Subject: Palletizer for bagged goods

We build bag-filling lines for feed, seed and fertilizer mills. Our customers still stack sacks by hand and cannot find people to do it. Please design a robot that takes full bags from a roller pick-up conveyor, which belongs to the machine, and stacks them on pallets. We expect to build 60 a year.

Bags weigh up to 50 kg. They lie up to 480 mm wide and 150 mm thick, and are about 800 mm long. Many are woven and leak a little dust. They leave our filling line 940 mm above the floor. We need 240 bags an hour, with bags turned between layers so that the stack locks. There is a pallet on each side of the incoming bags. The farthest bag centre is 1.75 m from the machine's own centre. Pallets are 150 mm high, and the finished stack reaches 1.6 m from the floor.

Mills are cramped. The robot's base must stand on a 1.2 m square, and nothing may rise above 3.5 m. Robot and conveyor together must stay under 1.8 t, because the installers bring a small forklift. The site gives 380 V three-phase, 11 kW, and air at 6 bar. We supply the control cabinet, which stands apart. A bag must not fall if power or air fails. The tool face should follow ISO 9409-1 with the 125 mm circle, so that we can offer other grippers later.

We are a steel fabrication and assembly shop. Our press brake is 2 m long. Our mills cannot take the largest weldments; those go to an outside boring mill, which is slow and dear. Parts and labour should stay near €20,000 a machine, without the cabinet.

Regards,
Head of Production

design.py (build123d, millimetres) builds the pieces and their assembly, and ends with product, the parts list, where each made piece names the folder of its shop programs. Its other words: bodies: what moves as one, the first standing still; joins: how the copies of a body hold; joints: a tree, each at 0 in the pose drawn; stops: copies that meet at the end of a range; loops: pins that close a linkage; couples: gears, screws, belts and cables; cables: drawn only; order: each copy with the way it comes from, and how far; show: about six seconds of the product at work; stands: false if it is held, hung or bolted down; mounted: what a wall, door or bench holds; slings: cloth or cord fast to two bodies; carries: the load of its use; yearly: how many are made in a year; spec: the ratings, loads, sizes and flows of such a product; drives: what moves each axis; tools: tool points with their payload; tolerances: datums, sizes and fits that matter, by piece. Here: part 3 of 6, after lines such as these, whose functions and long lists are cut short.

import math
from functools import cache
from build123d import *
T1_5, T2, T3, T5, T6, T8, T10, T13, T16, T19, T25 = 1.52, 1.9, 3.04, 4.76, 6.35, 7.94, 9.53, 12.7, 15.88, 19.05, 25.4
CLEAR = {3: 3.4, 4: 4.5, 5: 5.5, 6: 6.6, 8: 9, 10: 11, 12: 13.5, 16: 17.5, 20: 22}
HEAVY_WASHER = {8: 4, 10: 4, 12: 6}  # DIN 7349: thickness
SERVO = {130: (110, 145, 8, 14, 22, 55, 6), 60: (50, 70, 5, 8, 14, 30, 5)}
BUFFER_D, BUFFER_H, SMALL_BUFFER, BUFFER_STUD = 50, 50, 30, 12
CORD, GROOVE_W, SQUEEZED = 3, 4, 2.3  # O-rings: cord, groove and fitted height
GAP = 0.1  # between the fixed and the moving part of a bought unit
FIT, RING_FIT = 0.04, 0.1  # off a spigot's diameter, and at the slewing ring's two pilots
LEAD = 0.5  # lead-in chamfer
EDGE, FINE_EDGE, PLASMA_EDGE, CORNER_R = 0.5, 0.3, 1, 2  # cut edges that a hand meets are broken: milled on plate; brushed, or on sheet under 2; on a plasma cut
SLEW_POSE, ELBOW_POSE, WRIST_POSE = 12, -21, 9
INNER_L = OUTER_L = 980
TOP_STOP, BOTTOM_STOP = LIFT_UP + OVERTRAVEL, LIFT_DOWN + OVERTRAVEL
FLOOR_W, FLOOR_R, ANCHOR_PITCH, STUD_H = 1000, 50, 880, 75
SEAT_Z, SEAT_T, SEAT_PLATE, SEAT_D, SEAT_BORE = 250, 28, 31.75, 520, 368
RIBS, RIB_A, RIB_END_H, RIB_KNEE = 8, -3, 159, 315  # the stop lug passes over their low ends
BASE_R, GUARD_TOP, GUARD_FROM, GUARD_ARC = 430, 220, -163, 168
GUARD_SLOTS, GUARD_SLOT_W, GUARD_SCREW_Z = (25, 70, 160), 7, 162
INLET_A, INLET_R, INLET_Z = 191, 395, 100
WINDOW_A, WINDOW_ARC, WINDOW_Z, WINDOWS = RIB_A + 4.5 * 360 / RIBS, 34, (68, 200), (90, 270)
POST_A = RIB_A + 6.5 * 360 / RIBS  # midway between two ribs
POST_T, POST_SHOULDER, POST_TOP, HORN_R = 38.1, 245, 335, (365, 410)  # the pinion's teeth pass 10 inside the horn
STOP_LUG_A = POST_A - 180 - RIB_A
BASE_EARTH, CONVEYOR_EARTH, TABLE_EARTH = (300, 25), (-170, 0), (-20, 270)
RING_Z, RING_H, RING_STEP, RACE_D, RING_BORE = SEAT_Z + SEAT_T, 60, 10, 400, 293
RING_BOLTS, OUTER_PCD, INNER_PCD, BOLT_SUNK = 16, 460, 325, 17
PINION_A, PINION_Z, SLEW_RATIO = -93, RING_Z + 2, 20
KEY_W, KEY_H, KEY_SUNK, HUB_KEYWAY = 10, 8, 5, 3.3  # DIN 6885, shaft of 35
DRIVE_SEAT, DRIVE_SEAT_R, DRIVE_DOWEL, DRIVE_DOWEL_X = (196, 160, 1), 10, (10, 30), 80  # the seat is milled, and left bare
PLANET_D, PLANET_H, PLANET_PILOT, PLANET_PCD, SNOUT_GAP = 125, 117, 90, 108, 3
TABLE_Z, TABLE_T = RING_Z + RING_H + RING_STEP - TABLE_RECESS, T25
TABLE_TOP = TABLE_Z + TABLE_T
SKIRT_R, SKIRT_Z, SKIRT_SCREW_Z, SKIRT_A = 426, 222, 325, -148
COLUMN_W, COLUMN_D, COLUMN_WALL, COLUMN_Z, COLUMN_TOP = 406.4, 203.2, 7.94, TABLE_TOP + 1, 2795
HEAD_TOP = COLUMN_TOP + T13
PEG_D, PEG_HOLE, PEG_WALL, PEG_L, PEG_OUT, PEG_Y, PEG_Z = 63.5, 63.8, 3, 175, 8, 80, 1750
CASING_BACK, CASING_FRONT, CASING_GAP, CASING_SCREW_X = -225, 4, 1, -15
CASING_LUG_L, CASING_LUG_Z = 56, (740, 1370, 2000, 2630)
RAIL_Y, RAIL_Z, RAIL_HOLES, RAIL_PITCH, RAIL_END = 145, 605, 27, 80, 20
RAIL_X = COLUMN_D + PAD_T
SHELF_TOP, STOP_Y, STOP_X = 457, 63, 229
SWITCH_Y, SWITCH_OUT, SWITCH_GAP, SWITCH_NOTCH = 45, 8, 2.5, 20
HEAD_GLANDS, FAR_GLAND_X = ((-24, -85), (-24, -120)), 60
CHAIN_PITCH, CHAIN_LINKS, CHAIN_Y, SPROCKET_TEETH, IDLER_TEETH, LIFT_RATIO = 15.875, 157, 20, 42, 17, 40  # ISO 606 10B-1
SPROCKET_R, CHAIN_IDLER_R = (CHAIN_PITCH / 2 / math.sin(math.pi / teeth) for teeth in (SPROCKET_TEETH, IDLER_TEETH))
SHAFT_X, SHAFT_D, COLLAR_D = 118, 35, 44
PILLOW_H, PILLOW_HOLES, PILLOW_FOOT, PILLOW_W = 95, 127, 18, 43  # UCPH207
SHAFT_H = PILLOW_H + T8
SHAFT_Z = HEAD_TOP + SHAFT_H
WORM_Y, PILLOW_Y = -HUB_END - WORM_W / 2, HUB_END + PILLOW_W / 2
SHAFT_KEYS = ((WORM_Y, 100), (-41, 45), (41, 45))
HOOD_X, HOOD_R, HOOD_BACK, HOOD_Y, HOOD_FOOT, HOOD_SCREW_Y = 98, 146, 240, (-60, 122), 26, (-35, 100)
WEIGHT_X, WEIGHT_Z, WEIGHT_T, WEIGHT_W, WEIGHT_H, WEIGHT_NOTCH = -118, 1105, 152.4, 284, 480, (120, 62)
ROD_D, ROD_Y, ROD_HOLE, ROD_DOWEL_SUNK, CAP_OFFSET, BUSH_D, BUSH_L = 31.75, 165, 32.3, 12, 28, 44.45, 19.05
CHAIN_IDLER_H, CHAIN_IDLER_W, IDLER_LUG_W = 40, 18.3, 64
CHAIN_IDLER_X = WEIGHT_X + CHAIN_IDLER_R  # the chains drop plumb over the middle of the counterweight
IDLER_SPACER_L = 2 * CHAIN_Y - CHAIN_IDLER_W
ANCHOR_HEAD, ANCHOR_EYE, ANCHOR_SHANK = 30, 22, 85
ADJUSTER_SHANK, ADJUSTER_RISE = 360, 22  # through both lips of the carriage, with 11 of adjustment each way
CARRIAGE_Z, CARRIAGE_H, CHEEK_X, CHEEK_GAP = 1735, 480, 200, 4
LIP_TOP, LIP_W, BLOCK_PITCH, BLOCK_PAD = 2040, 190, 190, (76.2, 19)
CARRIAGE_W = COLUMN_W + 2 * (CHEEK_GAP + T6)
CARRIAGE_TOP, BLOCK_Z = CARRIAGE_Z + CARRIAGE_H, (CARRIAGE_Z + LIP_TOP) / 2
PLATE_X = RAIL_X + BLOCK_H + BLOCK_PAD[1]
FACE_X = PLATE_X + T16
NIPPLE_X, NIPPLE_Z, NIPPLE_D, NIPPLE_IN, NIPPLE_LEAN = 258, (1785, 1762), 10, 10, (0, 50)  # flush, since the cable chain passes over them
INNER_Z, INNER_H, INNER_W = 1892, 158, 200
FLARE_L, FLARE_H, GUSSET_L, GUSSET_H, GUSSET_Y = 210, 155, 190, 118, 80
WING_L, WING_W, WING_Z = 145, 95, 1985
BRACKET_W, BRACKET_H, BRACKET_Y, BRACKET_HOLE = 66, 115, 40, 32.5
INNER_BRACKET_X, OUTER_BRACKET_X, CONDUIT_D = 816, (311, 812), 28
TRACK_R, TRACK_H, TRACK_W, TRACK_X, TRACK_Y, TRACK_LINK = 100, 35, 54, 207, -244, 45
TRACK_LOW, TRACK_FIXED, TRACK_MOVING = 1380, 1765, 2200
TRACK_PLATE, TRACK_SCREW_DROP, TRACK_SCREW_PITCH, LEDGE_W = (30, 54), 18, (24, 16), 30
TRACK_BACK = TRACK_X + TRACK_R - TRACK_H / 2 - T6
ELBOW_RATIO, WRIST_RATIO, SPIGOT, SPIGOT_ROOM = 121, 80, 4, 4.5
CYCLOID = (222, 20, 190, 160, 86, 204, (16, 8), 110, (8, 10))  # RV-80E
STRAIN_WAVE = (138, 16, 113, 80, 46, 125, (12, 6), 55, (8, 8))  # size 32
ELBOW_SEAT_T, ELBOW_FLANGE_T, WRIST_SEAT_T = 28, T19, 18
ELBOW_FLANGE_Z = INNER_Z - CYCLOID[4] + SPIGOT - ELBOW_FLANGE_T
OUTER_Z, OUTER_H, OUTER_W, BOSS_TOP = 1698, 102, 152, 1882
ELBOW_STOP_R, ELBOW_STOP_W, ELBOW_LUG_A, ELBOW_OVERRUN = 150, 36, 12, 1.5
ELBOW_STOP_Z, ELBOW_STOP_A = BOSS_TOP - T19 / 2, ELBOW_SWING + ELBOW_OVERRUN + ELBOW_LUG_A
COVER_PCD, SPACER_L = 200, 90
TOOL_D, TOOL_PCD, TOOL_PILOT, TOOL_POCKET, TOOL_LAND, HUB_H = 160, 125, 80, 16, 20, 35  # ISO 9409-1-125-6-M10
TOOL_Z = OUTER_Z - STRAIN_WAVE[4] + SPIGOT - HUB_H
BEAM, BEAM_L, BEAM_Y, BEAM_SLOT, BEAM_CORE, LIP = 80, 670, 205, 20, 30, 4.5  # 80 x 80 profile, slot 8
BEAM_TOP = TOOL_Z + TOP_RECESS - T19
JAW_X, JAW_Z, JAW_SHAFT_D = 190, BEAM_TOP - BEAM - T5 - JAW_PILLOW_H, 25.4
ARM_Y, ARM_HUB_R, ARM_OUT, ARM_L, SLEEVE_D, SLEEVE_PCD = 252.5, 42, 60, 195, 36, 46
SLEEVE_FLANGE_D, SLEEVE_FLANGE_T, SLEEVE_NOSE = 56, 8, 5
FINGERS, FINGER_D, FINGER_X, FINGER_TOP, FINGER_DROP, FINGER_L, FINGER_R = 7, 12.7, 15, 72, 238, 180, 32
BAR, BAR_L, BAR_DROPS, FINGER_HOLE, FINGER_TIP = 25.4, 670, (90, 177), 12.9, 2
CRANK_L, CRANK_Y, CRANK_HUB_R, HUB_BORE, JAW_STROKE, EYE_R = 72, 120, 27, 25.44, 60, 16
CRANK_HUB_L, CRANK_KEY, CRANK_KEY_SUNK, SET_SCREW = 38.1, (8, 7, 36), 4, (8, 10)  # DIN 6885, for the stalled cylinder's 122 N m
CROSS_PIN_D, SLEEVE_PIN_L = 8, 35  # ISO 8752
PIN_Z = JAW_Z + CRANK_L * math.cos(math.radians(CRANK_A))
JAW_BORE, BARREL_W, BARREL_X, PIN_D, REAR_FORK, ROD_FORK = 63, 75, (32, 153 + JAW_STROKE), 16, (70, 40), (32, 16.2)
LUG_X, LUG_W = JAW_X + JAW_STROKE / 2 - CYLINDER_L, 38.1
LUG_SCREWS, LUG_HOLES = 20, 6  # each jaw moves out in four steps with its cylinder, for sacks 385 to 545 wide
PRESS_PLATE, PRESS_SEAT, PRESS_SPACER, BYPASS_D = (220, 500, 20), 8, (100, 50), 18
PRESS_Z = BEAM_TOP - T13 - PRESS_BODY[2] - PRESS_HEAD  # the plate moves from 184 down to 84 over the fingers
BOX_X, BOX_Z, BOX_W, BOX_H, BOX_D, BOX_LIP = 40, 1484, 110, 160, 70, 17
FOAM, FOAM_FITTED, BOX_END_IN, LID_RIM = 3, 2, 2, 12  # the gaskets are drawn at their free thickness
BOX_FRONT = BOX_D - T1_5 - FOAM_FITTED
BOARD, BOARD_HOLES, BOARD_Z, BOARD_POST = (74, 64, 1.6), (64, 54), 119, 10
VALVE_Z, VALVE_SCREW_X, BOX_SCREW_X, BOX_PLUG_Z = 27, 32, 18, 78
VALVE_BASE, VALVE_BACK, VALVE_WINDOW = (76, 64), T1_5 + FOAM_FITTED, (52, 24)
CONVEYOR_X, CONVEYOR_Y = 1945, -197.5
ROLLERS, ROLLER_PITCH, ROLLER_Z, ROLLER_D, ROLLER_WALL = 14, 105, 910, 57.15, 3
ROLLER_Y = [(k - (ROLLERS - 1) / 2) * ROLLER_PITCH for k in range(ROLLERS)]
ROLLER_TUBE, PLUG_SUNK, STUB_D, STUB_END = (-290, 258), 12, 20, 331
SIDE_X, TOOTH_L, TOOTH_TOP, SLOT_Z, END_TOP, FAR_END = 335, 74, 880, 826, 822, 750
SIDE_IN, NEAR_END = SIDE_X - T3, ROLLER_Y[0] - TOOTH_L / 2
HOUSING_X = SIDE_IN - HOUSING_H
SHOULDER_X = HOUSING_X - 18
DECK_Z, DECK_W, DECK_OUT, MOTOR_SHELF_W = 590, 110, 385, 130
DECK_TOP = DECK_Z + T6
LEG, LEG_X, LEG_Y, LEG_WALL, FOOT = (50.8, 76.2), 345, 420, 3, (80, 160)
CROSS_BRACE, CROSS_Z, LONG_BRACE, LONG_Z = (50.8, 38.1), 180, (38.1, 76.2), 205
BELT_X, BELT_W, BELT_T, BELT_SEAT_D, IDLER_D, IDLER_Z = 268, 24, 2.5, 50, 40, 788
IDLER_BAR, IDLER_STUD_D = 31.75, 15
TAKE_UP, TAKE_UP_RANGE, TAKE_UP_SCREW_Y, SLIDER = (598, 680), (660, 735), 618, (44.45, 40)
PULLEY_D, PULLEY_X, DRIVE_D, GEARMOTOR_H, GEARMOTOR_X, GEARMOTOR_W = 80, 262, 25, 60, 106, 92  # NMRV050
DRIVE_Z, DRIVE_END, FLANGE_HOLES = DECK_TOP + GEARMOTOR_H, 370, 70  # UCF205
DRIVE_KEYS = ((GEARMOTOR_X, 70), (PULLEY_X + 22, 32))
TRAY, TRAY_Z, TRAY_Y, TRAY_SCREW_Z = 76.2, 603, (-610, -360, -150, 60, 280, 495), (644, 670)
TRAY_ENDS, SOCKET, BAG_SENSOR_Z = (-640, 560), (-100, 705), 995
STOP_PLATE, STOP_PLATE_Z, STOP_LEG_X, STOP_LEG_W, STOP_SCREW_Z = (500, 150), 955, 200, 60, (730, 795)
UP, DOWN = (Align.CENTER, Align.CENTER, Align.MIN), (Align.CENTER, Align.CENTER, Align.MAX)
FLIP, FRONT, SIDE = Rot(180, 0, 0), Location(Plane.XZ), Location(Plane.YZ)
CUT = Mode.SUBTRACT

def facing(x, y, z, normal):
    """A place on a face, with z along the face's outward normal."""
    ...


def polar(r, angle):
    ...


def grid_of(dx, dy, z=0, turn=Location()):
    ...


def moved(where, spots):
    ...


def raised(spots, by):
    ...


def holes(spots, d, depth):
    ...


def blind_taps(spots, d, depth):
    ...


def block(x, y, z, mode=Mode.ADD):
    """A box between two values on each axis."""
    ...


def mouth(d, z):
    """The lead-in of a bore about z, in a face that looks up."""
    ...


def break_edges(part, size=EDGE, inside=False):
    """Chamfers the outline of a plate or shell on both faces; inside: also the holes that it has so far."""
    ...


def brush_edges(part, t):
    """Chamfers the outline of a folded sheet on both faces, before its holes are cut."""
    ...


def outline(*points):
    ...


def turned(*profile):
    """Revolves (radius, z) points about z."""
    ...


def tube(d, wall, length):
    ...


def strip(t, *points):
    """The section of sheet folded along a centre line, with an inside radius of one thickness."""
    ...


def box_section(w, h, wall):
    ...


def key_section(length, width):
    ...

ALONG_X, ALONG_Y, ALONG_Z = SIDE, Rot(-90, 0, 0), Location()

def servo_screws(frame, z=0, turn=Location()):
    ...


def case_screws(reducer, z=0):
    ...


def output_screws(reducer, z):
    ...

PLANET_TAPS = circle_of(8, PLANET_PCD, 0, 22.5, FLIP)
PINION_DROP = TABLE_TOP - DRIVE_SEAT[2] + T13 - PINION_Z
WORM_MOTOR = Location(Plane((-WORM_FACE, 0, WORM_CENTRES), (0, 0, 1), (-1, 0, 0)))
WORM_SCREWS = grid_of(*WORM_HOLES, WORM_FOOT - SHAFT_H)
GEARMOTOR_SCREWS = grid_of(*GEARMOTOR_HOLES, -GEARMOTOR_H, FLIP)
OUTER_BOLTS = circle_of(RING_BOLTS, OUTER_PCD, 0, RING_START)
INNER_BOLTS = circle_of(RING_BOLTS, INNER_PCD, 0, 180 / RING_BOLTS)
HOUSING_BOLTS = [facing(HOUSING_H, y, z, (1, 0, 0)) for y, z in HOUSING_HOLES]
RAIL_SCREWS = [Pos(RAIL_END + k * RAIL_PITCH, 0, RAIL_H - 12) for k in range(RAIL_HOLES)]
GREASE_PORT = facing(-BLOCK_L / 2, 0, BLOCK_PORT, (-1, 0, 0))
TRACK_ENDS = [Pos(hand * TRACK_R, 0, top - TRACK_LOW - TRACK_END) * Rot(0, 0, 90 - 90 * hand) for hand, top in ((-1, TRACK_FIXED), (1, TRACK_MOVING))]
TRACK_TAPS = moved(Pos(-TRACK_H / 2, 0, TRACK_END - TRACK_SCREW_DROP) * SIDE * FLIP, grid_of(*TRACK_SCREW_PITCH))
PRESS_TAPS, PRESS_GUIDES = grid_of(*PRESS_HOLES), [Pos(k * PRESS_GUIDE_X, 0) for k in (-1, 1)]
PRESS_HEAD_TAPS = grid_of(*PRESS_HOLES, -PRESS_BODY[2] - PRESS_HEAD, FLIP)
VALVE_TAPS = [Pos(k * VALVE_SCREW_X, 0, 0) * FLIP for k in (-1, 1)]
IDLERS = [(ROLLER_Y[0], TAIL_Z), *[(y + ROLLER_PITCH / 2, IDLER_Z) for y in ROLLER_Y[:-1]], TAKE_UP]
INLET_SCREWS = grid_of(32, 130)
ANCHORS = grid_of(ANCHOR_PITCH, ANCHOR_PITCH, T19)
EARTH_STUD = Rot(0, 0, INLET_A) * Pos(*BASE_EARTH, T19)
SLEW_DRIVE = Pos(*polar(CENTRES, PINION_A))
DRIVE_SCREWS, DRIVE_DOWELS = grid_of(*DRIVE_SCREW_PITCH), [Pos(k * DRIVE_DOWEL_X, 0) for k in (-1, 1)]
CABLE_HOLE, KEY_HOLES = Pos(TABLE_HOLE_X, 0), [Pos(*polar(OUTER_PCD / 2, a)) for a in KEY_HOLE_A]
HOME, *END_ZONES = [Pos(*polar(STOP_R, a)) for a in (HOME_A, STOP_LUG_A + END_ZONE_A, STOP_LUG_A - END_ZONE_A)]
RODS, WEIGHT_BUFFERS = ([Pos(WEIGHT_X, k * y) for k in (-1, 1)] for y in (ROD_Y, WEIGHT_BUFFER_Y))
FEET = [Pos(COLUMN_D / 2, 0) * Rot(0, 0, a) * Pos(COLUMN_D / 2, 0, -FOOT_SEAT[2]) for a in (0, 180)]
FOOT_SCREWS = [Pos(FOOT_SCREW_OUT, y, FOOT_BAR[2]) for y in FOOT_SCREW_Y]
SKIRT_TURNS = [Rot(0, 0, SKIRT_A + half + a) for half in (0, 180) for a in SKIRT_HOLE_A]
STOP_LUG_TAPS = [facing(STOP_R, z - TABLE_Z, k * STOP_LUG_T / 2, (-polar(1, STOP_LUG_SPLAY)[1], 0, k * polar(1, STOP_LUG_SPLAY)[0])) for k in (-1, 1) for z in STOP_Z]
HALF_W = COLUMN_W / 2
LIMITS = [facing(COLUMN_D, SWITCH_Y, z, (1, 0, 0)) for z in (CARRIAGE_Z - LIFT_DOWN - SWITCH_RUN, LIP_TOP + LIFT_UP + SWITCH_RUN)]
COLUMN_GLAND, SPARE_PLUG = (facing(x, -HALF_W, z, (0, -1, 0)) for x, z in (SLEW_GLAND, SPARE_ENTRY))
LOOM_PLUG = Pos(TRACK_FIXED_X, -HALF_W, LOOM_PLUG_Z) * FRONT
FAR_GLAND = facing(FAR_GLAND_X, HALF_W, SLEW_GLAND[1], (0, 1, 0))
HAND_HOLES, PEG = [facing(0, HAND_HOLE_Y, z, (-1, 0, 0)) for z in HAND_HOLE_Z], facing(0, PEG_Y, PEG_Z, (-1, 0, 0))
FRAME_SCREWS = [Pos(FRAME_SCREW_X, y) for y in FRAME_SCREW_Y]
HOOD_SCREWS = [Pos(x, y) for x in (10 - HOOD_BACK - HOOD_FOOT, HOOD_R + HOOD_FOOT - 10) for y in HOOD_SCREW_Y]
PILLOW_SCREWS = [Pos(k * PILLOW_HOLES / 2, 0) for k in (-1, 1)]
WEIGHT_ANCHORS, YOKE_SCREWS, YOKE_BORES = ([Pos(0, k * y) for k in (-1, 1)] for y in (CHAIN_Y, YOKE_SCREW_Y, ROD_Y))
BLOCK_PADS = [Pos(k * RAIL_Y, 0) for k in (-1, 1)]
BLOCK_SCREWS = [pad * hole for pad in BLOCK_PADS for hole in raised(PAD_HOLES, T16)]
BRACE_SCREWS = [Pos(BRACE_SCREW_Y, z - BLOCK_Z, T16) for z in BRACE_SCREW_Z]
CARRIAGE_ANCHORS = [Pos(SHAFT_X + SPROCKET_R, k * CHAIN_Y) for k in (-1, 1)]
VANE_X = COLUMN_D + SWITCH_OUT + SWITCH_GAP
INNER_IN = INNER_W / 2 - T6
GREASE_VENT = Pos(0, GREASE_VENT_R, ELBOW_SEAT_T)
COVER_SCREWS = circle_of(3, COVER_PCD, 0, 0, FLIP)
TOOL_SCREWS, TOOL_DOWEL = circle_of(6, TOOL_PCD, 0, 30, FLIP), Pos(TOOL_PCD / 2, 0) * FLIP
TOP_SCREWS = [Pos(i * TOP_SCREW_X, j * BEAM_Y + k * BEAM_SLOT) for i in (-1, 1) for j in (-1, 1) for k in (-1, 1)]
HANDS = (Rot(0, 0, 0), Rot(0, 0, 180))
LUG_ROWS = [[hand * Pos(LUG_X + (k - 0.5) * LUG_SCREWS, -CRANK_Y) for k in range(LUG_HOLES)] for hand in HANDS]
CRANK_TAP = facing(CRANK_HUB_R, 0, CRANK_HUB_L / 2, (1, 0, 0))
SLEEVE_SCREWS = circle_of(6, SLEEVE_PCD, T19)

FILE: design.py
@cache
def make_arm_sleeve():
    """Pinned to the shaft; its swing arm covers the pin, and is screwed to its flange at z = 0."""
    bore, pilot, flange, back = HUB_BORE / 2, (SLEEVE_D - FIT) / 2, SLEEVE_FLANGE_D / 2, -SLEEVE_FLANGE_T - SLEEVE_NOSE
    with BuildPart() as part:
        turned((bore + LEAD, back), (SLEEVE_D / 2, back), (SLEEVE_D / 2, -SLEEVE_FLANGE_T), (flange, -SLEEVE_FLANGE_T), (flange, 0), (pilot, 0),
               (pilot, T19 - LEAD), (pilot - LEAD, T19), (bore, T19), (bore, back + LEAD))
        holes(raised(SLEEVE_SCREWS, -T19), 5, SLEEVE_FLANGE_T)
        holes([facing(0, SLEEVE_D / 2, T19 / 2, (0, 1, 0))], CROSS_PIN_D, SLEEVE_D)
    return part.part


ARM_IN = FINGER_X + BAR / 2


@cache
def make_swing_arm():
    with BuildPart() as part:
        with BuildSketch() as sketch:
            Polygon(polar(ARM_HUB_R, 28), polar(ARM_HUB_R, -100), (ARM_IN, -ARM_HUB_R - 8), (ARM_IN, -ARM_L), (ARM_OUT, -ARM_L), (ARM_OUT, -24), align=None)
            Circle(ARM_HUB_R)
            fillet(sketch.vertices().filter_by(lambda v: v.Y == -ARM_L), 5)
            fillet(sketch.vertices().filter_by(lambda v: v.Y == -24), 60)
            Circle(SLEEVE_D / 2, mode=CUT)
        extrude(amount=T19)
        mouth(SLEEVE_D, T19)
        holes(SLEEVE_SCREWS, CLEAR[5], T19)
        holes([facing(ARM_OUT, -drop, T19 / 2, (1, 0, 0)) for drop in BAR_DROPS], CLEAR[8], ARM_OUT - ARM_IN)
    return part.part


FINGER_Y = [(k - (FINGERS - 1) / 2) * ROLLER_PITCH for k in range(FINGERS)]
ARM_MID = (-ARM_Y - T19 / 2, ARM_Y + T19 / 2)


@cache
def make_finger_bar():
    """Each finger's hole has a plain and a tapped wall; the lower bar is this piece turned round."""
    with BuildPart() as part:
        Box(BAR, BAR_L, BAR)
        chamfer(part.faces().filter_by(Axis.Y).edges(), FINE_EDGE)
        holes([Pos(0, y, BAR / 2) for y in FINGER_Y], FINGER_HOLE, BAR)
        holes([facing(BAR / 2, y, 0, (1, 0, 0)) for y in FINGER_Y], CLEAR[5], BAR / 2)
        holes([facing(-BAR / 2, y, 0, (-1, 0, 0)) for y in FINGER_Y], 5, BAR / 2)
        holes([facing(BAR / 2, y, 0, (1, 0, 0)) for y in ARM_MID], 8, BAR)
    return part.part


@cache
def make_finger():
    """Its origin lies on its shank's axis, above its top end, level with the jaw's shaft."""
    with BuildPart() as part:
        with BuildLine(Plane.XZ):
            FilletPolyline((0, -FINGER_TOP), (0, -FINGER_DROP), (-FINGER_L, -FINGER_DROP), radius=FINGER_R)
        with BuildSketch(Plane.XY.offset(-FINGER_TOP)):
            Circle(FINGER_D / 2)
        sweep()
        chamfer([face.edge() for face in part.faces().filter_by(GeomType.PLANE)], FINGER_TIP)
        holes([facing(FINGER_D, 0, -BAR_DROPS[0], (1, 0, 0))], CLEAR[5], 2 * FINGER_D)
    return part.part


@cache
def make_crank():
    """Its arm points to -x, and is milled down to fit the rod's fork; a set screw bears on the key."""
    eye, lean, key = Vector(-CRANK_L, 0), 180 - math.degrees(math.acos((CRANK_HUB_R - EYE_R) / CRANK_L)), CRANK_KEY[0] / 2
    with BuildPart() as part:
        with BuildSketch():
            Polygon(polar(CRANK_HUB_R, lean), eye + polar(EYE_R, lean), eye + polar(EYE_R, -lean), polar(CRANK_HUB_R, -lean), align=None)
            Circle(CRANK_HUB_R)
            Circle(HUB_BORE / 2, mode=CUT)
            with Locations(eye):
                Circle(EYE_R)
                Circle(PIN_D / 2, mode=CUT)
        extrude(amount=CRANK_HUB_L)
        block((-CRANK_L - EYE_R, -CRANK_HUB_R), (-CRANK_HUB_R, CRANK_HUB_R), (T16, CRANK_HUB_L), CUT)
        block((0, JAW_SHAFT_D / 2 + HUB_KEYWAY), (-key, key), (0, CRANK_HUB_L), CUT)
        holes([CRANK_TAP], SET_SCREW[0], CRANK_HUB_R - JAW_SHAFT_D / 2 - HUB_KEYWAY)
        mouth(HUB_BORE, CRANK_HUB_L)
    return part.part


LUG_H = BEAM_TOP - PIN_Z


@cache
def make_cylinder_lug():
    """Origin on its pin; y is upward."""
    with BuildPart() as part:
        block((-LUG_W / 2, LUG_W / 2), (-EYE_R - 2, LUG_H), (-LUG_W / 2, LUG_W / 2))
        holes([Pos(0, 0, LUG_W / 2)], PIN_D, LUG_W)
        blind_taps([facing(k * LUG_SCREWS / 2, LUG_H, 0, (0, 1, 0)) for k in (-1, 1)], 8, 18)
    return part.part


@cache
def make_press_plate():
    w, length, rim = PRESS_PLATE
    with BuildPart() as part:
        extrude(Plane.XZ * strip(T3, (-w / 2, rim), (-w / 2, -T3 / 2), (w / 2, -T3 / 2), (w / 2, rim)), length / 2, both=True)
        brush_edges(part, T3)
        holes(PRESS_TAPS, CLEAR[6], T3)
    return part.part


BOARD_SCREWS = moved(Pos(0, BOARD_Z), grid_of(*BOARD_HOLES))
BOX_SCREWS = [Pos(k * BOX_SCREW_X, BEAM_TOP - BEAM / 2 + BEAM_SLOT - BOX_Z) for k in (-1, 1)]
LID_SCREWS = moved(Pos(0, BOX_H / 2), grid_of(BOX_W - BOX_LIP - 2, BOX_H - 30, BOX_FRONT))
BOX_PLUG = facing(-BOX_W / 2, BOX_PLUG_Z, BOX_D / 2, (-1, 0, 0))
BOX_GLAND = facing(BOX_W / 2, BOX_PLUG_Z, BOX_D / 2, (1, 0, 0))


@cache
def make_valve_box():
    """Its back lies on z = 0, and y is upward."""
    x, lip = (BOX_W - T1_5) / 2, BOX_FRONT - T1_5 / 2
    with BuildPart() as part:
        section = strip(T1_5, (BOX_LIP - BOX_W / 2, lip), (-x, lip), (-x, T1_5 / 2), (x, T1_5 / 2), (x, lip), (BOX_W / 2 - BOX_LIP, lip))
        extrude(Plane.XZ * section, BOX_H, dir=(0, 1, 0))
        with BuildSketch():
            with Locations((0, VALVE_Z)):
                RectangleRounded(*VALVE_WINDOW, 4)
        extrude(amount=T1_5, mode=CUT)
        holes(moved(Pos(0, VALVE_Z), VALVE_TAPS), CLEAR[4], T1_5)
        holes(raised(BOX_SCREWS, T1_5), CLEAR[8], T1_5)
        holes(raised(BOARD_SCREWS, T1_5), 4.2, T1_5)
        holes(LID_SCREWS, 5.4, T1_5)
        holes([BOX_PLUG], BRACKET_HOLE, T1_5)
        holes([BOX_GLAND], 16.5, T1_5)
    return part.part


@cache
def make_box_end():
    """Seal-welded into the valve box; its tongue fills the gap between the lips, so that the gasket has a land all round."""
    with BuildPart() as part:
        with BuildSketch(Pos(0, T1_5)):
            RectangleRounded(BOX_W - 2 * T1_5, BOX_FRONT - 2 * T1_5, T1_5, align=(Align.CENTER, Align.MIN))
            Rectangle(BOX_W - 2 * BOX_LIP, BOX_FRONT - T1_5, align=(Align.CENTER, Align.MIN))
        extrude(amount=T3)
    return part.part


@cache
def make_valve_lid():
    x, front = BOX_W / 2 + T1_5, BOX_D - T1_5 / 2
    with BuildPart() as part:
        extrude(Plane.XZ * strip(T1_5, (-x, BOX_D - LID_RIM), (-x, front), (x, front), (x, BOX_D - LID_RIM)), BOX_H, dir=(0, 1, 0))
        holes(raised(LID_SCREWS, BOX_D - BOX_FRONT), 5, T1_5)
    return part.part


@cache
def make_lid_gasket():
    with BuildPart() as part:
        with BuildSketch(Pos(0, BOX_H / 2)):
            RectangleRounded(BOX_W - 4 * T1_5, BOX_H, 2)
            RectangleRounded(BOX_W - 2 * BOX_LIP, BOX_H - 16, 3, mode=CUT)
        extrude(amount=FOAM)
        holes(raised(LID_SCREWS, FOAM - BOX_FRONT), CLEAR[4], FOAM)
    return part.part


@cache
def make_valve_gasket():
    """Between the valve island and the back of the box, round the window."""
    w, h = VALVE_BASE
    with BuildPart() as part:
        with BuildSketch():
            with Locations((0, 44 - h / 2)):
                RectangleRounded(w, h, 2)
            RectangleRounded(*VALVE_WINDOW, 4, mode=CUT)
        extrude(amount=FOAM)
        holes(VALVE_TAPS, CLEAR[4], FOAM)
    return part.part


@cache
def make_io_board():
    with BuildPart() as part:
        with BuildSketch():
            RectangleRounded(*BOARD[:2], 3)
        extrude(amount=BOARD[2])
        holes(grid_of(*BOARD_HOLES, BOARD[2]), 3.2, BOARD[2])
    return part.part


# ================================================================ conveyor
HOUSING_SCREWS = [Pos(HOUSING_X + T3, y, ROLLER_Z) * bolt for y in ROLLER_Y for bolt in HOUSING_BOLTS]
IDLER_SCREWS = [facing(SIDE_X, y, z, (1, 0, 0)) for y, z in IDLERS]
IDLER_X = SIDE_IN - IDLER_BAR
PULL_SCREW = Pos(SIDE_IN - IDLER_BAR / 2, TAKE_UP_SCREW_Y, IDLER_Z + IDLER_BAR / 2)
TRAY_SCREWS = [facing(SIDE_X, y, z, (1, 0, 0)) for y in TRAY_Y for z in TRAY_SCREW_Z]
FLANGE_SEAT = Pos(SIDE_X, ROLLER_Y[-1], DRIVE_Z) * SIDE
STOP_SCREWS = [Pos(k * STOP_LEG_X, z) for k in (-1, 1) for z in STOP_SCREW_Z]


def comb(part, hand):
    """A side plate: each tooth carries one roller's bearing."""
    block(sorted((hand * SIDE_IN, hand * SIDE_X)), (NEAR_END, FAR_END), (DECK_TOP, TOOTH_TOP))
    with Locations(*[(hand * SIDE_X, y + ROLLER_PITCH / 2, SLOT_Z) for y in ROLLER_Y]):
        Box(2 * T3, ROLLER_PITCH - TOOTH_L, TOOTH_TOP - SLOT_Z, align=UP, mode=CUT)
    fillet(part.edges().filter_by(Axis.X).filter_by_position(Axis.Z, SLOT_Z - 1, TOOTH_TOP + 1), CORNER_R)


@cache
def make_drive_side():
    low, high = TAKE_UP_RANGE
    with BuildPart() as part:
        comb(part, 1)
        extrude(Plane((SIDE_IN, TAKE_UP[0], (low + high) / 2), (0, 0, 1), (1, 0, 0)) * key_section(high - low + CLEAR[8], CLEAR[8]), T3, mode=CUT)
        break_edges(part, inside=True)
        holes(HOUSING_SCREWS + IDLER_SCREWS[:-1], CLEAR[8], T3)
        holes(TRAY_SCREWS, CLEAR[6], T3)
        holes([FLANGE_SEAT], 46, T3)
        holes(moved(FLANGE_SEAT, grid_of(FLANGE_HOLES, FLANGE_HOLES)), CLEAR[10], T3)
    return part.part


@cache
def make_plain_side():
    with BuildPart() as part:
        comb(part, -1)
        break_edges(part)
        holes(moved(HANDS[1], HOUSING_SCREWS), CLEAR[8], T3)
    return part.part


@cache
def make_idler_bar():
    """Welded from end to end, it keeps the idlers' studs square against the belt's pull."""
    with BuildPart() as part:
        block((IDLER_X, SIDE_IN), (NEAR_END + T3, FAR_END - T6), (IDLER_Z - IDLER_BAR / 2, IDLER_Z + IDLER_BAR / 2))
        holes(raised(IDLER_SCREWS[1:-1], -T3) + [PULL_SCREW], CLEAR[8], IDLER_BAR)
    return part.part


@cache
def make_idler_post():
    with BuildPart() as part:
        block((IDLER_X, SIDE_IN), (ROLLER_Y[0] - IDLER_BAR / 2, ROLLER_Y[0] + IDLER_BAR / 2), (DECK_TOP, IDLER_Z - IDLER_BAR / 2))
        holes(raised(IDLER_SCREWS[:1], -T3), CLEAR[8], IDLER_BAR)
    return part.part


@cache
def make_slider():
    """The pull screw draws it up to tighten the belt, and the idler's screw then clamps it; origin on that screw, against the side plate."""
    (length, h), pull = SLIDER, TAKE_UP_SCREW_Y - TAKE_UP[0]
    with BuildPart() as part:
        block((-IDLER_BAR, 0), ((pull - length) / 2, (pull + length) / 2), (-h / 2, h / 2))
        holes([SIDE], CLEAR[8], IDLER_BAR)
        holes([Pos(-IDLER_BAR / 2, pull, h / 2)], 8, h)
    return part.part


@cache
def make_near_end():
    with BuildPart() as part:
        block((-SIDE_IN, SIDE_IN), (DECK_TOP, END_TOP), (0, T3))
        break_edges(part, FINE_EDGE)
    return part.part


@cache
def make_far_end():
    x, z = SOCKET
    with BuildPart() as part:
        block((-SIDE_IN, SIDE_IN), (DECK_TOP, END_TOP), (0, T6))
        break_edges(part)
        block((x - 17.5, x + 17.5), (z - 56, z + 56), (0, T6), CUT)
        holes(raised(STOP_SCREWS, T6), CLEAR[8], T6)
        holes(moved(Pos(x, z, T6), INLET_SCREWS), 4, T6)
    return part.part


@cache
def make_deck_strip():
    with BuildPart() as part:
        block((-DECK_W / 2, DECK_W / 2), (NEAR_END, FAR_END), (0, T6))
        fillet(part.edges().filter_by(Axis.Z), CORNER_R)
        break_edges(part)
    return part.part

@cache
def make_motor_shelf():
    with BuildPart() as part:
        block((DECK_W - DECK_OUT, DECK_OUT - DECK_W), (FAR_END - ROLLER_Y[-1] - MOTOR_SHELF_W, FAR_END - ROLLER_Y[-1]), (0, T6))
        break_edges(part)
        holes(moved(Pos(GEARMOTOR_X, 0, GEARMOTOR_H), GEARMOTOR_SCREWS), CLEAR[8], T6)
        holes([Pos(*CONVEYOR_EARTH, T6)], 6, T6)
    return part.part


def frame_tube(section, length):
    with BuildPart() as part:
        extrude(box_section(*section, LEG_WALL), length)
        holes([facing(-section[0] / 2, 0, length - 60, (-1, 0, 0))], 4, LEG_WALL)  # vent
    return part.part


LEG_L, CROSS_L, LONG_L = DECK_Z - T10, 2 * LEG_X - LEG[0], 2 * LEG_Y - LEG[1]


@cache
def make_leg():
    return frame_tube(LEG, LEG_L)


@cache
def make_cross_brace():
    return frame_tube(CROSS_BRACE, CROSS_L)


@cache
def make_long_brace():
    return frame_tube(LONG_BRACE, LONG_L)


@cache
def make_foot():
    with BuildPart() as part:
        with BuildSketch():
            RectangleRounded(*FOOT, 6)
        extrude(amount=T10)
        holes([Pos(0, k * (FOOT[1] / 2 - 20), T10) for k in (-1, 1)], CLEAR[12], T10)
    return part.part


@cache
def make_roller_tube():
    with BuildPart() as part:
        tube(ROLLER_D, ROLLER_WALL, ROLLER_TUBE[1] - ROLLER_TUBE[0])
    return part.part


def roller_plug(tube_end, belt_seat):
    """Its flange bears on the tube at z = 0."""
    spigot, stub, shoulder, end = ROLLER_D / 2 - ROLLER_WALL - 0.1, STUB_D / 2 - 0.01, SHOULDER_X - GAP - tube_end, STUB_END - tube_end
    if belt_seat:
        seat = BELT_X - 2 - tube_end
        middle = [(ROLLER_D / 2, seat), (BELT_SEAT_D / 2, seat), (BELT_SEAT_D / 2, shoulder - 3), (14, shoulder - 3)]
    else:
        middle = [(ROLLER_D / 2, shoulder - 3), (14, shoulder - 3)]
    with BuildPart() as part:
        turned((0, -PLUG_SUNK), (spigot - 1, -PLUG_SUNK), (spigot, 1 - PLUG_SUNK), (spigot, 0), (ROLLER_D / 2, 0), *middle, (14, shoulder), (stub, shoulder), (stub, end - 1), (stub - 1, end), (0, end))
    return part.part


@cache
def make_drive_plug():
    return roller_plug(ROLLER_TUBE[1], True)


@cache
def make_plain_plug():
    return roller_plug(-ROLLER_TUBE[0], False)


DRIVE_START = GEARMOTOR_X - GEARMOTOR_W / 2


@cache
def make_drive_shaft():
    """Along z; the keyways face +x."""
    r, shoulder = DRIVE_D / 2 - 0.01, GEARMOTOR_X + GEARMOTOR_W / 2
    with BuildPart() as part:
        turned((0, DRIVE_START), (r - 1, DRIVE_START), (r, DRIVE_START + 1), (r, shoulder), (15.5, shoulder), (15.5, PULLEY_X), (r, PULLEY_X), (r, DRIVE_END - 1), (r - 1, DRIVE_END), (0, DRIVE_END))
        for z, length in DRIVE_KEYS:
            extrude(Plane((DRIVE_D / 2 - 4, 0, z), (0, 0, 1), (1, 0, 0)) * key_section(length, 8), 7, mode=CUT)
    return part.part


PULLEY_L, PULLEY_FACE = SIDE_X - PULLEY_X, 2 * (BELT_X - PULLEY_X) + BELT_W


@cache
def make_drive_pulley():
    bore, r, face = DRIVE_D / 2, PULLEY_D / 2, PULLEY_FACE
    with BuildPart() as part:
        turned((bore + LEAD, 0), (r - 1, 0), (r, 1), (r, face - 1), (r - 1, face), (20, face), (20, PULLEY_L), (bore + LEAD, PULLEY_L), (bore, PULLEY_L - LEAD), (bore, LEAD))
        block((0, bore + HUB_KEYWAY), (-4, 4), (0, PULLEY_L), CUT)
    return part.part


@cache
def make_belt_tray():
    with BuildPart() as part:
        extrude(Plane.XZ.offset(-TRAY_ENDS[0]) * outline((0, 0), (TRAY, 0), (TRAY, T6), (T6, T6), (T6, TRAY), (0, TRAY)), TRAY_ENDS[1] - TRAY_ENDS[0], dir=(0, 1, 0))
        holes([Pos(z - TRAY_Z, y, T6) for y in TRAY_Y for z in TRAY_SCREW_Z], 6, T6)
    return part.part


@cache
def make_stop_plate():
    w, h = STOP_PLATE
    with BuildPart() as part:
        with BuildSketch() as sketch:
            with Locations((0, STOP_PLATE_Z + h / 2)):
                RectangleRounded(w, h, 6)
            with Locations(*[(k * STOP_LEG_X, STOP_SCREW_Z[0] - 20) for k in (-1, 1)]):
                Rectangle(STOP_LEG_W, STOP_PLATE_Z - STOP_SCREW_Z[0] + 20, align=(Align.CENTER, Align.MIN))
            fillet(sketch.vertices().filter_by(lambda v: abs(v.X) < STOP_LEG_X + STOP_LEG_W / 2 + 1), CORNER_R)
        extrude(amount=T8)
        break_edges(part)
        holes(raised(STOP_SCREWS, T8), 8, T8)
        holes([Pos(0, BAG_SENSOR_Z, T8)], 18, T8)
    return part.part


# ================================================================ where every copy stands, and on which body
PLACES = {}


def place(name, body, where, spots=(Location(),)):
    PLACES.setdefault(name, []).extend((body, where * spot) for spot in spots)


def at(name):
    return [where for _, where in PLACES[name]]


WORLD = Location()
COLUMN = Rot(0, 0, SLEW_POSE)
OUTER = COLUMN * Pos(INNER_L, 0) * Rot(0, 0, ELBOW_POSE)
GRIPPER = OUTER * Pos(OUTER_L, 0) * Rot(0, 0, WRIST_POSE)
CONVEYOR = Pos(CONVEYOR_X, CONVEYOR_Y)
HANDED = (-1, 1)
KEYS_UP_X = Location(Plane((0, 0, 0), (0, 0, 1), (1, 0, 0)))  # z along +x, x upward
KEYS_UP_Y = Location(Plane((0, 0, 0), (0, 0, 1), (0, 1, 0)))  # z along +y, x upward


def keyway(r, z):
    return Pos(r, 0, z) * KEYS_UP_X


def place_servo(name, fixed, rotor, where, frame):
    place(f"{name} motor", fixed, where)
    place(f"{name} motor rotor", rotor, where)
    place(f"{name} reducer input", rotor, where)
    place(f"{name} motor screw", fixed, where, servo_screws(frame, SERVO[frame][3]))


# base
INLET = Rot(0, 0, INLET_A)
INLET_FACE = INLET * Pos(INLET_R, 0, INLET_Z) * SIDE
GUARDS = moved(Rot(0, 0, GUARD_FROM), HANDS)
place("Floor plate", "base", WORLD)
place("Anchor stud", "base", WORLD, raised(ANCHORS, STUD_H - T19))
place("Anchor washer", "base", WORLD, ANCHORS)
place("Anchor nut", "base", WORLD, raised(ANCHORS, 3))
place("Pedestal", "base", Rot(0, 0, WINDOW_A - WINDOWS[0]) * Pos(0, 0, T19))
place("Edge trim", "base", Rot(0, 0, WINDOW_A + 0.5 - WINDOW_ARC / 2) * Pos(0, 0, WINDOW_Z[0]))
place("Rib", "base", Pos(0, 0, T19), [Rot(0, 0, RIB_A + 360 * k / RIBS) * FRONT for k in range(RIBS)])
place("Ring seat", "base", Pos(0, 0, SEAT_Z))
place("Stop post", "base", Rot(0, 0, POST_A) * Pos(0, 0, T19) * FRONT)
place("Inlet plate", "base", INLET_FACE)
place("Base connector", "base", INLET_FACE)
place("Connector screw", "base", INLET_FACE, raised(INLET_SCREWS, 4))
place("Earth terminal", "base", EARTH_STUD * Rot(0, 0, -90))
place("Guard", "base", Pos(0, 0, T19), GUARDS)
place("Guard screw", "base", WORLD, [guard * Rot(0, 0, a) * Pos(BASE_R, 0, GUARD_SCREW_Z) * SIDE for guard in GUARDS for a in GUARD_SLOTS])
place("Slewing ring gear", "base", Pos(0, 0, RING_Z))
place("Outer ring bolt", "base", Pos(0, 0, RING_Z + RING_H - BOLT_SUNK), OUTER_BOLTS)

# turntable and slew drive
DRIVE_FOOT = COLUMN * SLEW_DRIVE * Pos(0, 0, TABLE_TOP - DRIVE_SEAT[2])
PLANETARY = DRIVE_FOOT * Pos(0, 0, T13)
PINION = COLUMN * SLEW_DRIVE * Pos(0, 0, PINION_Z) * Rot(0, 0, PINION_A + 180)
SLEW_MOTOR = PLANETARY * Pos(0, 0, PLANET_H) * Rot(0, 0, 180)
TABLE, SLEW_SWITCH = COLUMN * Pos(0, 0, TABLE_TOP), COLUMN * Pos(0, 0, POST_TOP + 3)
STOP_LUG = COLUMN * Rot(0, 0, STOP_LUG_A) * Pos(0, 0, TABLE_Z) * FRONT
place("Slewing ring inner", "column", COLUMN * Pos(0, 0, RING_Z))
place("Inner ring bolt", "column", COLUMN * Pos(0, 0, RING_Z + RING_STEP), [spot * FLIP for spot in INNER_BOLTS])
place("Turntable", "column", TABLE)
place("Rod dowel", "column", TABLE, raised(RODS, -ROD_DOWEL_SUNK))
place("Counterweight buffer", "column", TABLE, WEIGHT_BUFFERS)
place("Table grommet", "column", TABLE * CABLE_HOLE)
place("Skirt lug", "column", COLUMN, [turn * Pos(math.sqrt((SKIRT_R - T1_5) ** 2 - 12 ** 2), 0, SKIRT_SCREW_Z) * SIDE for turn in SKIRT_TURNS])
place("Skirt", "column", COLUMN * Rot(0, 0, SKIRT_A) * Pos(0, 0, SKIRT_Z), HANDS)
place("Skirt screw, thread lock", "column", COLUMN, [turn * Pos(SKIRT_R, 0, SKIRT_SCREW_Z) * SIDE for turn in SKIRT_TURNS])
place("Stop lug", "column", STOP_LUG)
place("Slew buffer", "column", STOP_LUG, STOP_LUG_TAPS)
place("Home switch", "column", SLEW_SWITCH * HOME)
place("Slew limit switch", "column", SLEW_SWITCH, END_ZONES)
place("Switch nut", "column", TABLE, [HOME, *END_ZONES])
place("Slew drive plate", "column", DRIVE_FOOT)
place("Drive plate washer", "column", PLANETARY, DRIVE_SCREWS)
place("Drive plate screw", "column", PLANETARY, raised(DRIVE_SCREWS, HEAVY_WASHER[10]))
place("Drive plate dowel", "column", PLANETARY, raised(DRIVE_DOWELS, -DRIVE_DOWEL[1]))
place("Slew reducer", "column", PLANETARY)
place("Slew reducer screw", "column", DRIVE_FOOT, PLANET_TAPS)
place("Slew reducer output", "pinion", PINION * Pos(0, 0, PINION_DROP))
place("Pinion", "pinion", PINION)
place("Pinion washer", "pinion", PINION * FLIP)
place("Pinion screw, thread lock", "pinion", PINION * FLIP * Pos(0, 0, 5))
place_servo("Slew", "column", "slew rotor", SLEW_MOTOR, 130)

# column
RAILS = [COLUMN * Pos(RAIL_X, k * RAIL_Y, RAIL_Z) * KEYS_UP_X for k in HANDED]
HEAD_PLATE = COLUMN * Pos(0, 0, HEAD_TOP)
CASING = COLUMN * Pos(0, 0, TABLE_TOP + CASING_GAP)
STOPS = [Pos(STOP_X, k * STOP_Y, z) * turn for z, turn in ((CARRIAGE_Z - BOTTOM_STOP - BUFFER_H, WORLD), (LIP_TOP + TOP_STOP + BUFFER_H, FLIP)) for k in HANDED]
TRACK = COLUMN * Pos(TRACK_X, TRACK_Y, TRACK_LOW)
place("Column", "column", COLUMN * Pos(0, 0, COLUMN_Z))
place("Column foot", "column", TABLE, FEET)
place("Foot screw", "column", TABLE, [foot * screw for foot in FEET for screw in FOOT_SCREWS])
place("Cable peg", "column", COLUMN * PEG * Pos(0, 0, PEG_OUT - PEG_L))
place("Rail pad", "column", WORLD, RAILS)
place("Rail", "column", WORLD, RAILS)
place("Rail screw", "column", WORLD, [where * screw for where in RAILS for screw in RAIL_SCREWS])
place("Head plate", "column", HEAD_PLATE)
place("Bellows shelf", "column", COLUMN * Pos(0, 0, SHELF_TOP))
place("Stop block", "column", COLUMN, STOPS)
place("Lift buffer", "column", COLUMN, STOPS)
place("Limit switch", "column", COLUMN, [spot * Pos(0, 0, SWITCH_OUT) * FLIP for spot in LIMITS])
place("Switch nut", "column", COLUMN, LIMITS)
place("Casing lug", "column", COLUMN, [turn * Pos(0, T2 - HALF_W, k * z) for k, turn in ((1, WORLD), (-1, FLIP)) for z in CASING_LUG_Z])
place("Casing side", "column", CASING, [Pos(0, y, 0) * FRONT for y in (T2 - HALF_W, HALF_W)])
place("Casing back", "column", CASING * Pos(CASING_BACK, 0, 0) * SIDE)
place("Casing screw, thread lock", "column", COLUMN, [facing(CASING_SCREW_X, k * HALF_W, z, (0, k, 0)) for k in HANDED for z in CASING_LUG_Z])
place("Column gland", "column", COLUMN * COLUMN_GLAND)
place("Motor gland", "column", HEAD_PLATE * Pos(*HEAD_GLANDS[0]))
place("Switch gland", "column", COLUMN * FAR_GLAND)
place("Small gland", "column", HEAD_PLATE * Pos(*HEAD_GLANDS[1]))
place("Blanking plug", "column", COLUMN * SPARE_PLUG)
place("Loom plug", "column", COLUMN * LOOM_PLUG)
place("Column track plate", "column", TRACK * Pos(TRACK_H / 2 - TRACK_R, 0, TRACK_FIXED - TRACK_LOW - TRACK_SCREW_DROP) * SIDE)
place("Cable chain", "column", TRACK)
for body, end in zip(("column", "carriage"), TRACK_ENDS):
    place("Chain end bracket", body, TRACK * end)
    place("Track screw", body, TRACK * end, raised(TRACK_TAPS, T6))
for body, z, turn in (("column", SHELF_TOP, WORLD), ("carriage", CARRIAGE_Z, FLIP), ("carriage", LIP_TOP, WORLD), ("column", COLUMN_TOP, FLIP)):
    place("Bellows frame", body, COLUMN * Pos(0, 0, z) * turn)
    place("Frame screw, thread lock", body, COLUMN * Pos(0, 0, z) * turn, raised(FRAME_SCREWS, T3))
place("Lower bellows", "column", COLUMN * Pos(0, 0, SHELF_TOP + T3))
place("Upper bellows", "column", COLUMN * Pos(0, 0, LIP_TOP + T3))

# lift drive and counterweight
HEAD = COLUMN * Pos(SHAFT_X, 0, SHAFT_Z)
HEAD_SHAFT, WORM, HOOD = HEAD * KEYS_UP_Y, HEAD * Pos(0, WORM_Y, 0), HEAD_PLATE * Pos(HOOD_X, 0)
LIFT_MOTOR = WORM * WORM_MOTOR
WEIGHT = COLUMN * Pos(WEIGHT_X, 0, WEIGHT_Z)
YOKES = [WEIGHT * Pos(0, 0, WEIGHT_H), WEIGHT * FLIP]
CHAIN_IDLERS = HEAD_PLATE * Pos(CHAIN_IDLER_X, 0, CHAIN_IDLER_H) * FRONT
# Each chain leaves its sprocket at this angle, for the idler; what is left of its length hangs down to the counterweight.
TO_IDLER = Vector(CHAIN_IDLER_X - SHAFT_X, CHAIN_IDLER_H - SHAFT_H)
CHAIN_SPAN = math.sqrt(TO_IDLER.length ** 2 - (SPROCKET_R - CHAIN_IDLER_R) ** 2)
WRAP = math.atan2(TO_IDLER.Y, TO_IDLER.X) % math.tau - math.atan2(CHAIN_SPAN, SPROCKET_R - CHAIN_IDLER_R)
CHAIN_DROP = CHAIN_LINKS * CHAIN_PITCH - (SHAFT_Z - LIP_TOP - ADJUSTER_RISE - ANCHOR_EYE) - WRAP * SPROCKET_R - CHAIN_SPAN - (math.pi - WRAP) * CHAIN_IDLER_R
ANCHOR_Z = round(HEAD_TOP + CHAIN_IDLER_H - CHAIN_DROP - ANCHOR_EYE, 1)  # its two nuts take up 37, more than a pair of links
place("Head shaft", "head shaft", HEAD_SHAFT)
place("Gearbox key", "head shaft", HEAD_SHAFT * keyway(SHAFT_D / 2 - KEY_SUNK, WORM_Y))
place("Sprocket key", "head shaft", HEAD_SHAFT, [keyway(SHAFT_D / 2 - KEY_SUNK, z) for z, _ in SHAFT_KEYS[1:]])
place("Sprocket", "head shaft", HEAD_SHAFT, [turn * Pos(0, 0, CHAIN_Y) for turn in (FLIP, WORLD)])
place("Lift reducer", "column", WORM)
place("Lift reducer output", "head shaft", WORM)
place("Lift reducer screw", "column", WORM, WORM_SCREWS)
place_servo("Lift", "column", "lift rotor", LIFT_MOTOR, 130)
place("Bearing pad", "column", HEAD_PLATE * Pos(SHAFT_X, PILLOW_Y))
place("Head bearing", "column", HEAD * Pos(0, PILLOW_Y))
place("Head bearing ring", "head shaft", HEAD_SHAFT * Pos(0, 0, PILLOW_Y))
place("Head bearing washer", "column", HEAD * Pos(0, PILLOW_Y, PILLOW_FOOT - PILLOW_H), PILLOW_SCREWS)
place("Head bearing screw", "column", WORLD, raised(at("Head bearing washer"), HEAVY_WASHER[12]))
place("Idler lug", "column", CHAIN_IDLERS * Pos(0, 0, CHAIN_IDLER_W / 2 - 3 * CHAIN_Y))
place("Chain idler screw, thread lock", "column", CHAIN_IDLERS * Pos(0, 0, CHAIN_Y + CHAIN_IDLER_W / 2))
for k, hand in enumerate(HANDED, 1):
    idler = CHAIN_IDLERS * Pos(0, 0, -hand * CHAIN_Y)
    place("Chain idler", f"chain idler {k}", idler)
    place("Chain idler ring", "column", idler)
    place("Idler spacer", "column", idler * Pos(0, 0, -CHAIN_IDLER_W / 2 - IDLER_SPACER_L))
place("Hood", "column", HOOD)
place("Hood near end", "column", HOOD * Pos(0, HOOD_Y[0] + T1_5) * FRONT)
place("Hood far end", "column", HOOD * Pos(0, HOOD_Y[1]) * FRONT)
place("Hood screw", "column", HOOD, raised(HOOD_SCREWS, T1_5))
place("Guide rod", "column", HEAD_PLATE, RODS)
place("Rod cap", "column", HEAD_PLATE, RODS)
place("Rod cap screw", "column", HEAD_PLATE, [spot * Pos(x, 0, T3) for spot in RODS for x in (0, CAP_OFFSET)])
place("Counterweight", "counterweight", WEIGHT)
place("Yoke", "counterweight", WORLD, YOKES)
for yoke in YOKES:
    place("Yoke screw", "counterweight", yoke, raised(YOKE_SCREWS, T16))
    place("Guide bush", "counterweight", yoke, raised(YOKE_BORES, T16))
place("Chain anchor", "counterweight", COLUMN * Pos(WEIGHT_X, 0, ANCHOR_Z), WEIGHT_ANCHORS)
place("Anchor jam nut", "counterweight", YOKES[0], raised(WEIGHT_ANCHORS, T16))
place("Anchor lock nut", "counterweight", YOKES[0], [spot * FLIP for spot in WEIGHT_ANCHORS])

# carriage and inner link
PLATE = COLUMN * Pos(PLATE_X, 0, BLOCK_Z) * SIDE
ROOT = COLUMN * Pos(FACE_X, 0, INNER_Z)
ELBOW = COLUMN * Pos(INNER_L, 0, INNER_Z)
ELBOW_MOTOR = ELBOW * Pos(0, 0, ELBOW_SEAT_T)
ELBOW_STOPS = [Rot(0, 0, k * ELBOW_STOP_A) * Pos(ELBOW_STOP_R, k * SMALL_BUFFER, ELBOW_STOP_Z - INNER_Z) * Rot(0, 0, 90 - 90 * k) * FRONT for k in HANDED]
for j, z, lean in zip((1, -1), reversed(NIPPLE_Z), reversed(NIPPLE_LEAN)):
    for k in HANDED:
        runner = COLUMN * Pos(RAIL_X, k * RAIL_Y, BLOCK_Z + j * BLOCK_PITCH / 2) * KEYS_UP_X * Rot(0, 0, 90 - 90 * j)
        nipple = COLUMN * Location(Plane((NIPPLE_X, k * (CARRIAGE_W / 2 - T6), z), (-polar(1, lean)[1], 0, polar(1, lean)[0]), (0, k, 0)))
        place("Rail block", "carriage", runner)
        place("Grease elbow", "carriage", runner * Location(Plane(GREASE_PORT.position, (0, -j * k, 0), (-1, 0, 0))))
        place("Block grease nipple", "carriage", nipple)
place("Carriage plate", "carriage", PLATE)
place("Block pad", "carriage", PLATE, BLOCK_PADS)
place("Block screw", "carriage", PLATE, BLOCK_SCREWS)
place("Brace screw", "carriage", PLATE, BRACE_SCREWS)
place("Carriage lip", "carriage", COLUMN, [Pos(0, 0, z) for z in (CARRIAGE_Z + T16, LIP_TOP)])
place("Switch vane", "carriage", COLUMN * Pos(VANE_X, SWITCH_Y, CARRIAGE_Z) * SIDE)
place("Cheek", "carriage", COLUMN, [Pos(CHEEK_X, y, CARRIAGE_Z) * FRONT for y in (T6 - CARRIAGE_W / 2, CARRIAGE_W / 2)])
place("Track ledge", "carriage", COLUMN * Pos(0, -CARRIAGE_W / 2, CARRIAGE_TOP))
place("Carriage track plate", "carriage", COLUMN * Pos(TRACK_BACK, TRACK_Y, TRACK_MOVING - TRACK_SCREW_DROP) * SIDE)
# Each chain is set to its share of the arm by the nut under the lower lip, and locked by the one on the upper lip; both lie open when the bellows are peeled back.
place("Chain adjuster", "carriage", COLUMN * Pos(0, 0, LIP_TOP + ADJUSTER_RISE), CARRIAGE_ANCHORS)
place("Anchor jam nut", "carriage", COLUMN * Pos(0, 0, LIP_TOP), CARRIAGE_ANCHORS)
place("Anchor lock nut", "carriage", COLUMN * Pos(0, 0, CARRIAGE_Z), [spot * FLIP for spot in CARRIAGE_ANCHORS])
place("Inner link side", "carriage", ROOT, [Pos(0, y, 0) * FRONT for y in (-INNER_IN, INNER_W / 2)])
place("Inner link deck", "carriage", ROOT, [Pos(0, 0, z) for z in (0, INNER_H - T6)])
place("Gusset", "carriage", ROOT, [Pos(0, k * GUSSET_Y - T6 / 2, 0) * ALONG_Y for k in HANDED])
place("Wing", "carriage", ROOT * Pos(0, 0, WING_Z - INNER_Z), [turn * Pos(0, INNER_W / 2, -T6 / 2) for turn in (FLIP, WORLD)])
place("Elbow nose", "carriage", ELBOW)
place("Elbow seat", "carriage", ELBOW)
place("Seat O-ring", "carriage", ELBOW * Pos(0, 0, SPIGOT + SQUEEZED / 2))
place("Grease vent screw, thread seal", "carriage", ELBOW * GREASE_VENT)
place("Elbow stop", "carriage", ELBOW, ELBOW_STOPS)
place("Elbow buffer", "carriage", ELBOW, ELBOW_STOPS)
place("Elbow reducer", "carriage", ELBOW)
place("Elbow reducer screw", "carriage", ELBOW, [spot * FLIP for spot in case_screws(CYCLOID, -CYCLOID[1])])
place_servo("Elbow", "carriage", "elbow rotor", ELBOW_MOTOR, 130)

# outer link
ELBOW_FLANGE = OUTER * Pos(0, 0, ELBOW_FLANGE_Z)
WRIST = OUTER * Pos(OUTER_L, 0, OUTER_Z)
WRIST_MOTOR = WRIST * Pos(0, 0, WRIST_SEAT_T) * Rot(0, 0, 180)
place("Elbow reducer output", "outer link", OUTER * Pos(0, 0, INNER_Z))
place("Elbow boss", "outer link", OUTER * Pos(0, 0, OUTER_Z))
place("Elbow lug", "outer link", OUTER * Pos(0, 0, BOSS_TOP))
place("Elbow flange", "outer link", ELBOW_FLANGE)
place("Flange O-ring", "outer link", ELBOW_FLANGE * Pos(0, 0, ELBOW_FLANGE_T - SPIGOT - SQUEEZED / 2))
place("Grease nipple", "outer link", ELBOW_FLANGE * FLIP)
place("Elbow flange screw, thread seal", "outer link", ELBOW_FLANGE, output_screws(CYCLOID, 0))
place("Cover spacer", "outer link", ELBOW_FLANGE, COVER_SCREWS)
place("Elbow cover", "outer link", ELBOW_FLANGE * Pos(0, 0, -SPACER_L - T1_5))
place("Cover screw", "outer link", ELBOW_FLANGE, raised(COVER_SCREWS, SPACER_L + T1_5))
place("Outer link side", "outer link", OUTER * Pos(0, 0, OUTER_Z + OUTER_H / 2), (FLIP, WORLD))
place("Outer link deck", "outer link", OUTER, [Pos(0, 0, z) for z in (OUTER_Z, OUTER_Z + OUTER_H - T6)])
place("Wrist nose", "outer link", WRIST)
place("Wrist seat", "outer link", WRIST)
place("Wrist reducer", "outer link", WRIST)
place("Wrist reducer screw", "outer link", WRIST, case_screws(STRAIN_WAVE, WRIST_SEAT_T))
place_servo("Wrist", "outer link", "wrist rotor", WRIST_MOTOR, 60)
INNER_LANE, OUTER_LANE = (BRACKET_Y + (T5 - width) / 2 for width in (INNER_W, OUTER_W))
BRACKETS = [
    ("carriage", COLUMN * Pos(INNER_BRACKET_X, INNER_LANE, INNER_Z + INNER_H)),
    *[("outer link", OUTER * Pos(x, y, OUTER_Z + OUTER_H)) for x, y in zip(OUTER_BRACKET_X, (OUTER_LANE, 0))],
]
for body, where in BRACKETS:
    place("Conduit bracket", body, where)
    place("Conduit gland", body, where * Pos(0, 0, BRACKET_H))
    place("Fitting nut", body, where * Pos(0, 0, BRACKET_H - T5) * FLIP)

# gripper
TOOL, TOP = GRIPPER * Pos(0, 0, TOOL_Z), GRIPPER * Pos(0, 0, BEAM_TOP)
PRESS = TOP * Pos(0, 0, -T13)
BEAMS = [TOP * Pos(0, k * BEAM_Y, -BEAM / 2) for k in HANDED]
VALVE_BOX = GRIPPER * Pos(BOX_X, -BEAM_Y - BEAM / 2, BOX_Z) * FRONT
place("Wrist reducer output", "gripper", GRIPPER * Pos(0, 0, OUTER_Z))
place("Tool flange", "gripper", TOOL)
place("Tool flange screw", "gripper", TOOL, output_screws(STRAIN_WAVE, TOOL_POCKET))
place("Tool dowel", "gripper", TOOL * TOOL_DOWEL * Pos(0, 0, -14))
place("Top plate", "gripper", TOP)
place("Tool screw", "gripper", TOP, TOOL_SCREWS)
place("Beam", "gripper", WORLD, BEAMS)
place("Beam cap", "gripper", WORLD, [beam * hand * Pos(BEAM_L / 2, 0, 0) * SIDE for beam in BEAMS for hand in HANDS])
place("Beam screw", "gripper", TOP, raised(TOP_SCREWS, T19))
place("Slot nut", "gripper", TOP, raised(TOP_SCREWS, -LIP))
place("Slot nut", "gripper", VALVE_BOX, raised(BOX_SCREWS, -LIP))
place("Lug screw", "gripper", TOP, raised(LUG_ROWS[0][:2] + LUG_ROWS[1][:2], T19))
place("Press spacer", "gripper", PRESS)
place("Press cylinder", "gripper", PRESS)
place("Press cylinder screw", "gripper", TOP, raised(PRESS_TAPS, PRESS_SEAT))
place("Press cylinder rod", "press plate", PRESS)
place("Press plate", "press plate", GRIPPER * Pos(0, 0, PRESS_Z))
place("Press plate screw, thread lock", "press plate", PRESS, raised(PRESS_HEAD_TAPS, T3))
place("Valve box", "gripper", VALVE_BOX)
place("Valve box screw, thread lock", "gripper", VALVE_BOX, raised(BOX_SCREWS, T1_5))
place("Box end", "gripper", VALVE_BOX, [Pos(0, y) * FRONT for y in (BOX_END_IN + T3, BOX_H - BOX_END_IN)])
place("Valve gasket", "gripper", VALVE_BOX * Pos(0, VALVE_Z, (T1_5 + VALVE_BACK - FOAM) / 2))
place("Valve island", "gripper", VALVE_BOX * Pos(0, VALVE_Z, VALVE_BACK))
place("Valve screw", "gripper", VALVE_BOX * Pos(0, VALVE_Z), VALVE_TAPS)
place("Board standoff", "gripper", VALVE_BOX, BOARD_SCREWS)
place("Gripper board", "gripper", VALVE_BOX * Pos(0, BOARD_Z, BOARD_POST))
place("Board screw", "gripper", VALVE_BOX, raised(BOARD_SCREWS, BOARD_POST + BOARD[2]))
place("Clinch nut", "gripper", VALVE_BOX, [spot * Pos(0, 0, -T1_5) * FLIP for spot in LID_SCREWS])
place("Lid gasket", "gripper", VALVE_BOX * Pos(0, 0, BOX_FRONT + (FOAM_FITTED - FOAM) / 2))
place("Valve lid", "gripper", VALVE_BOX)
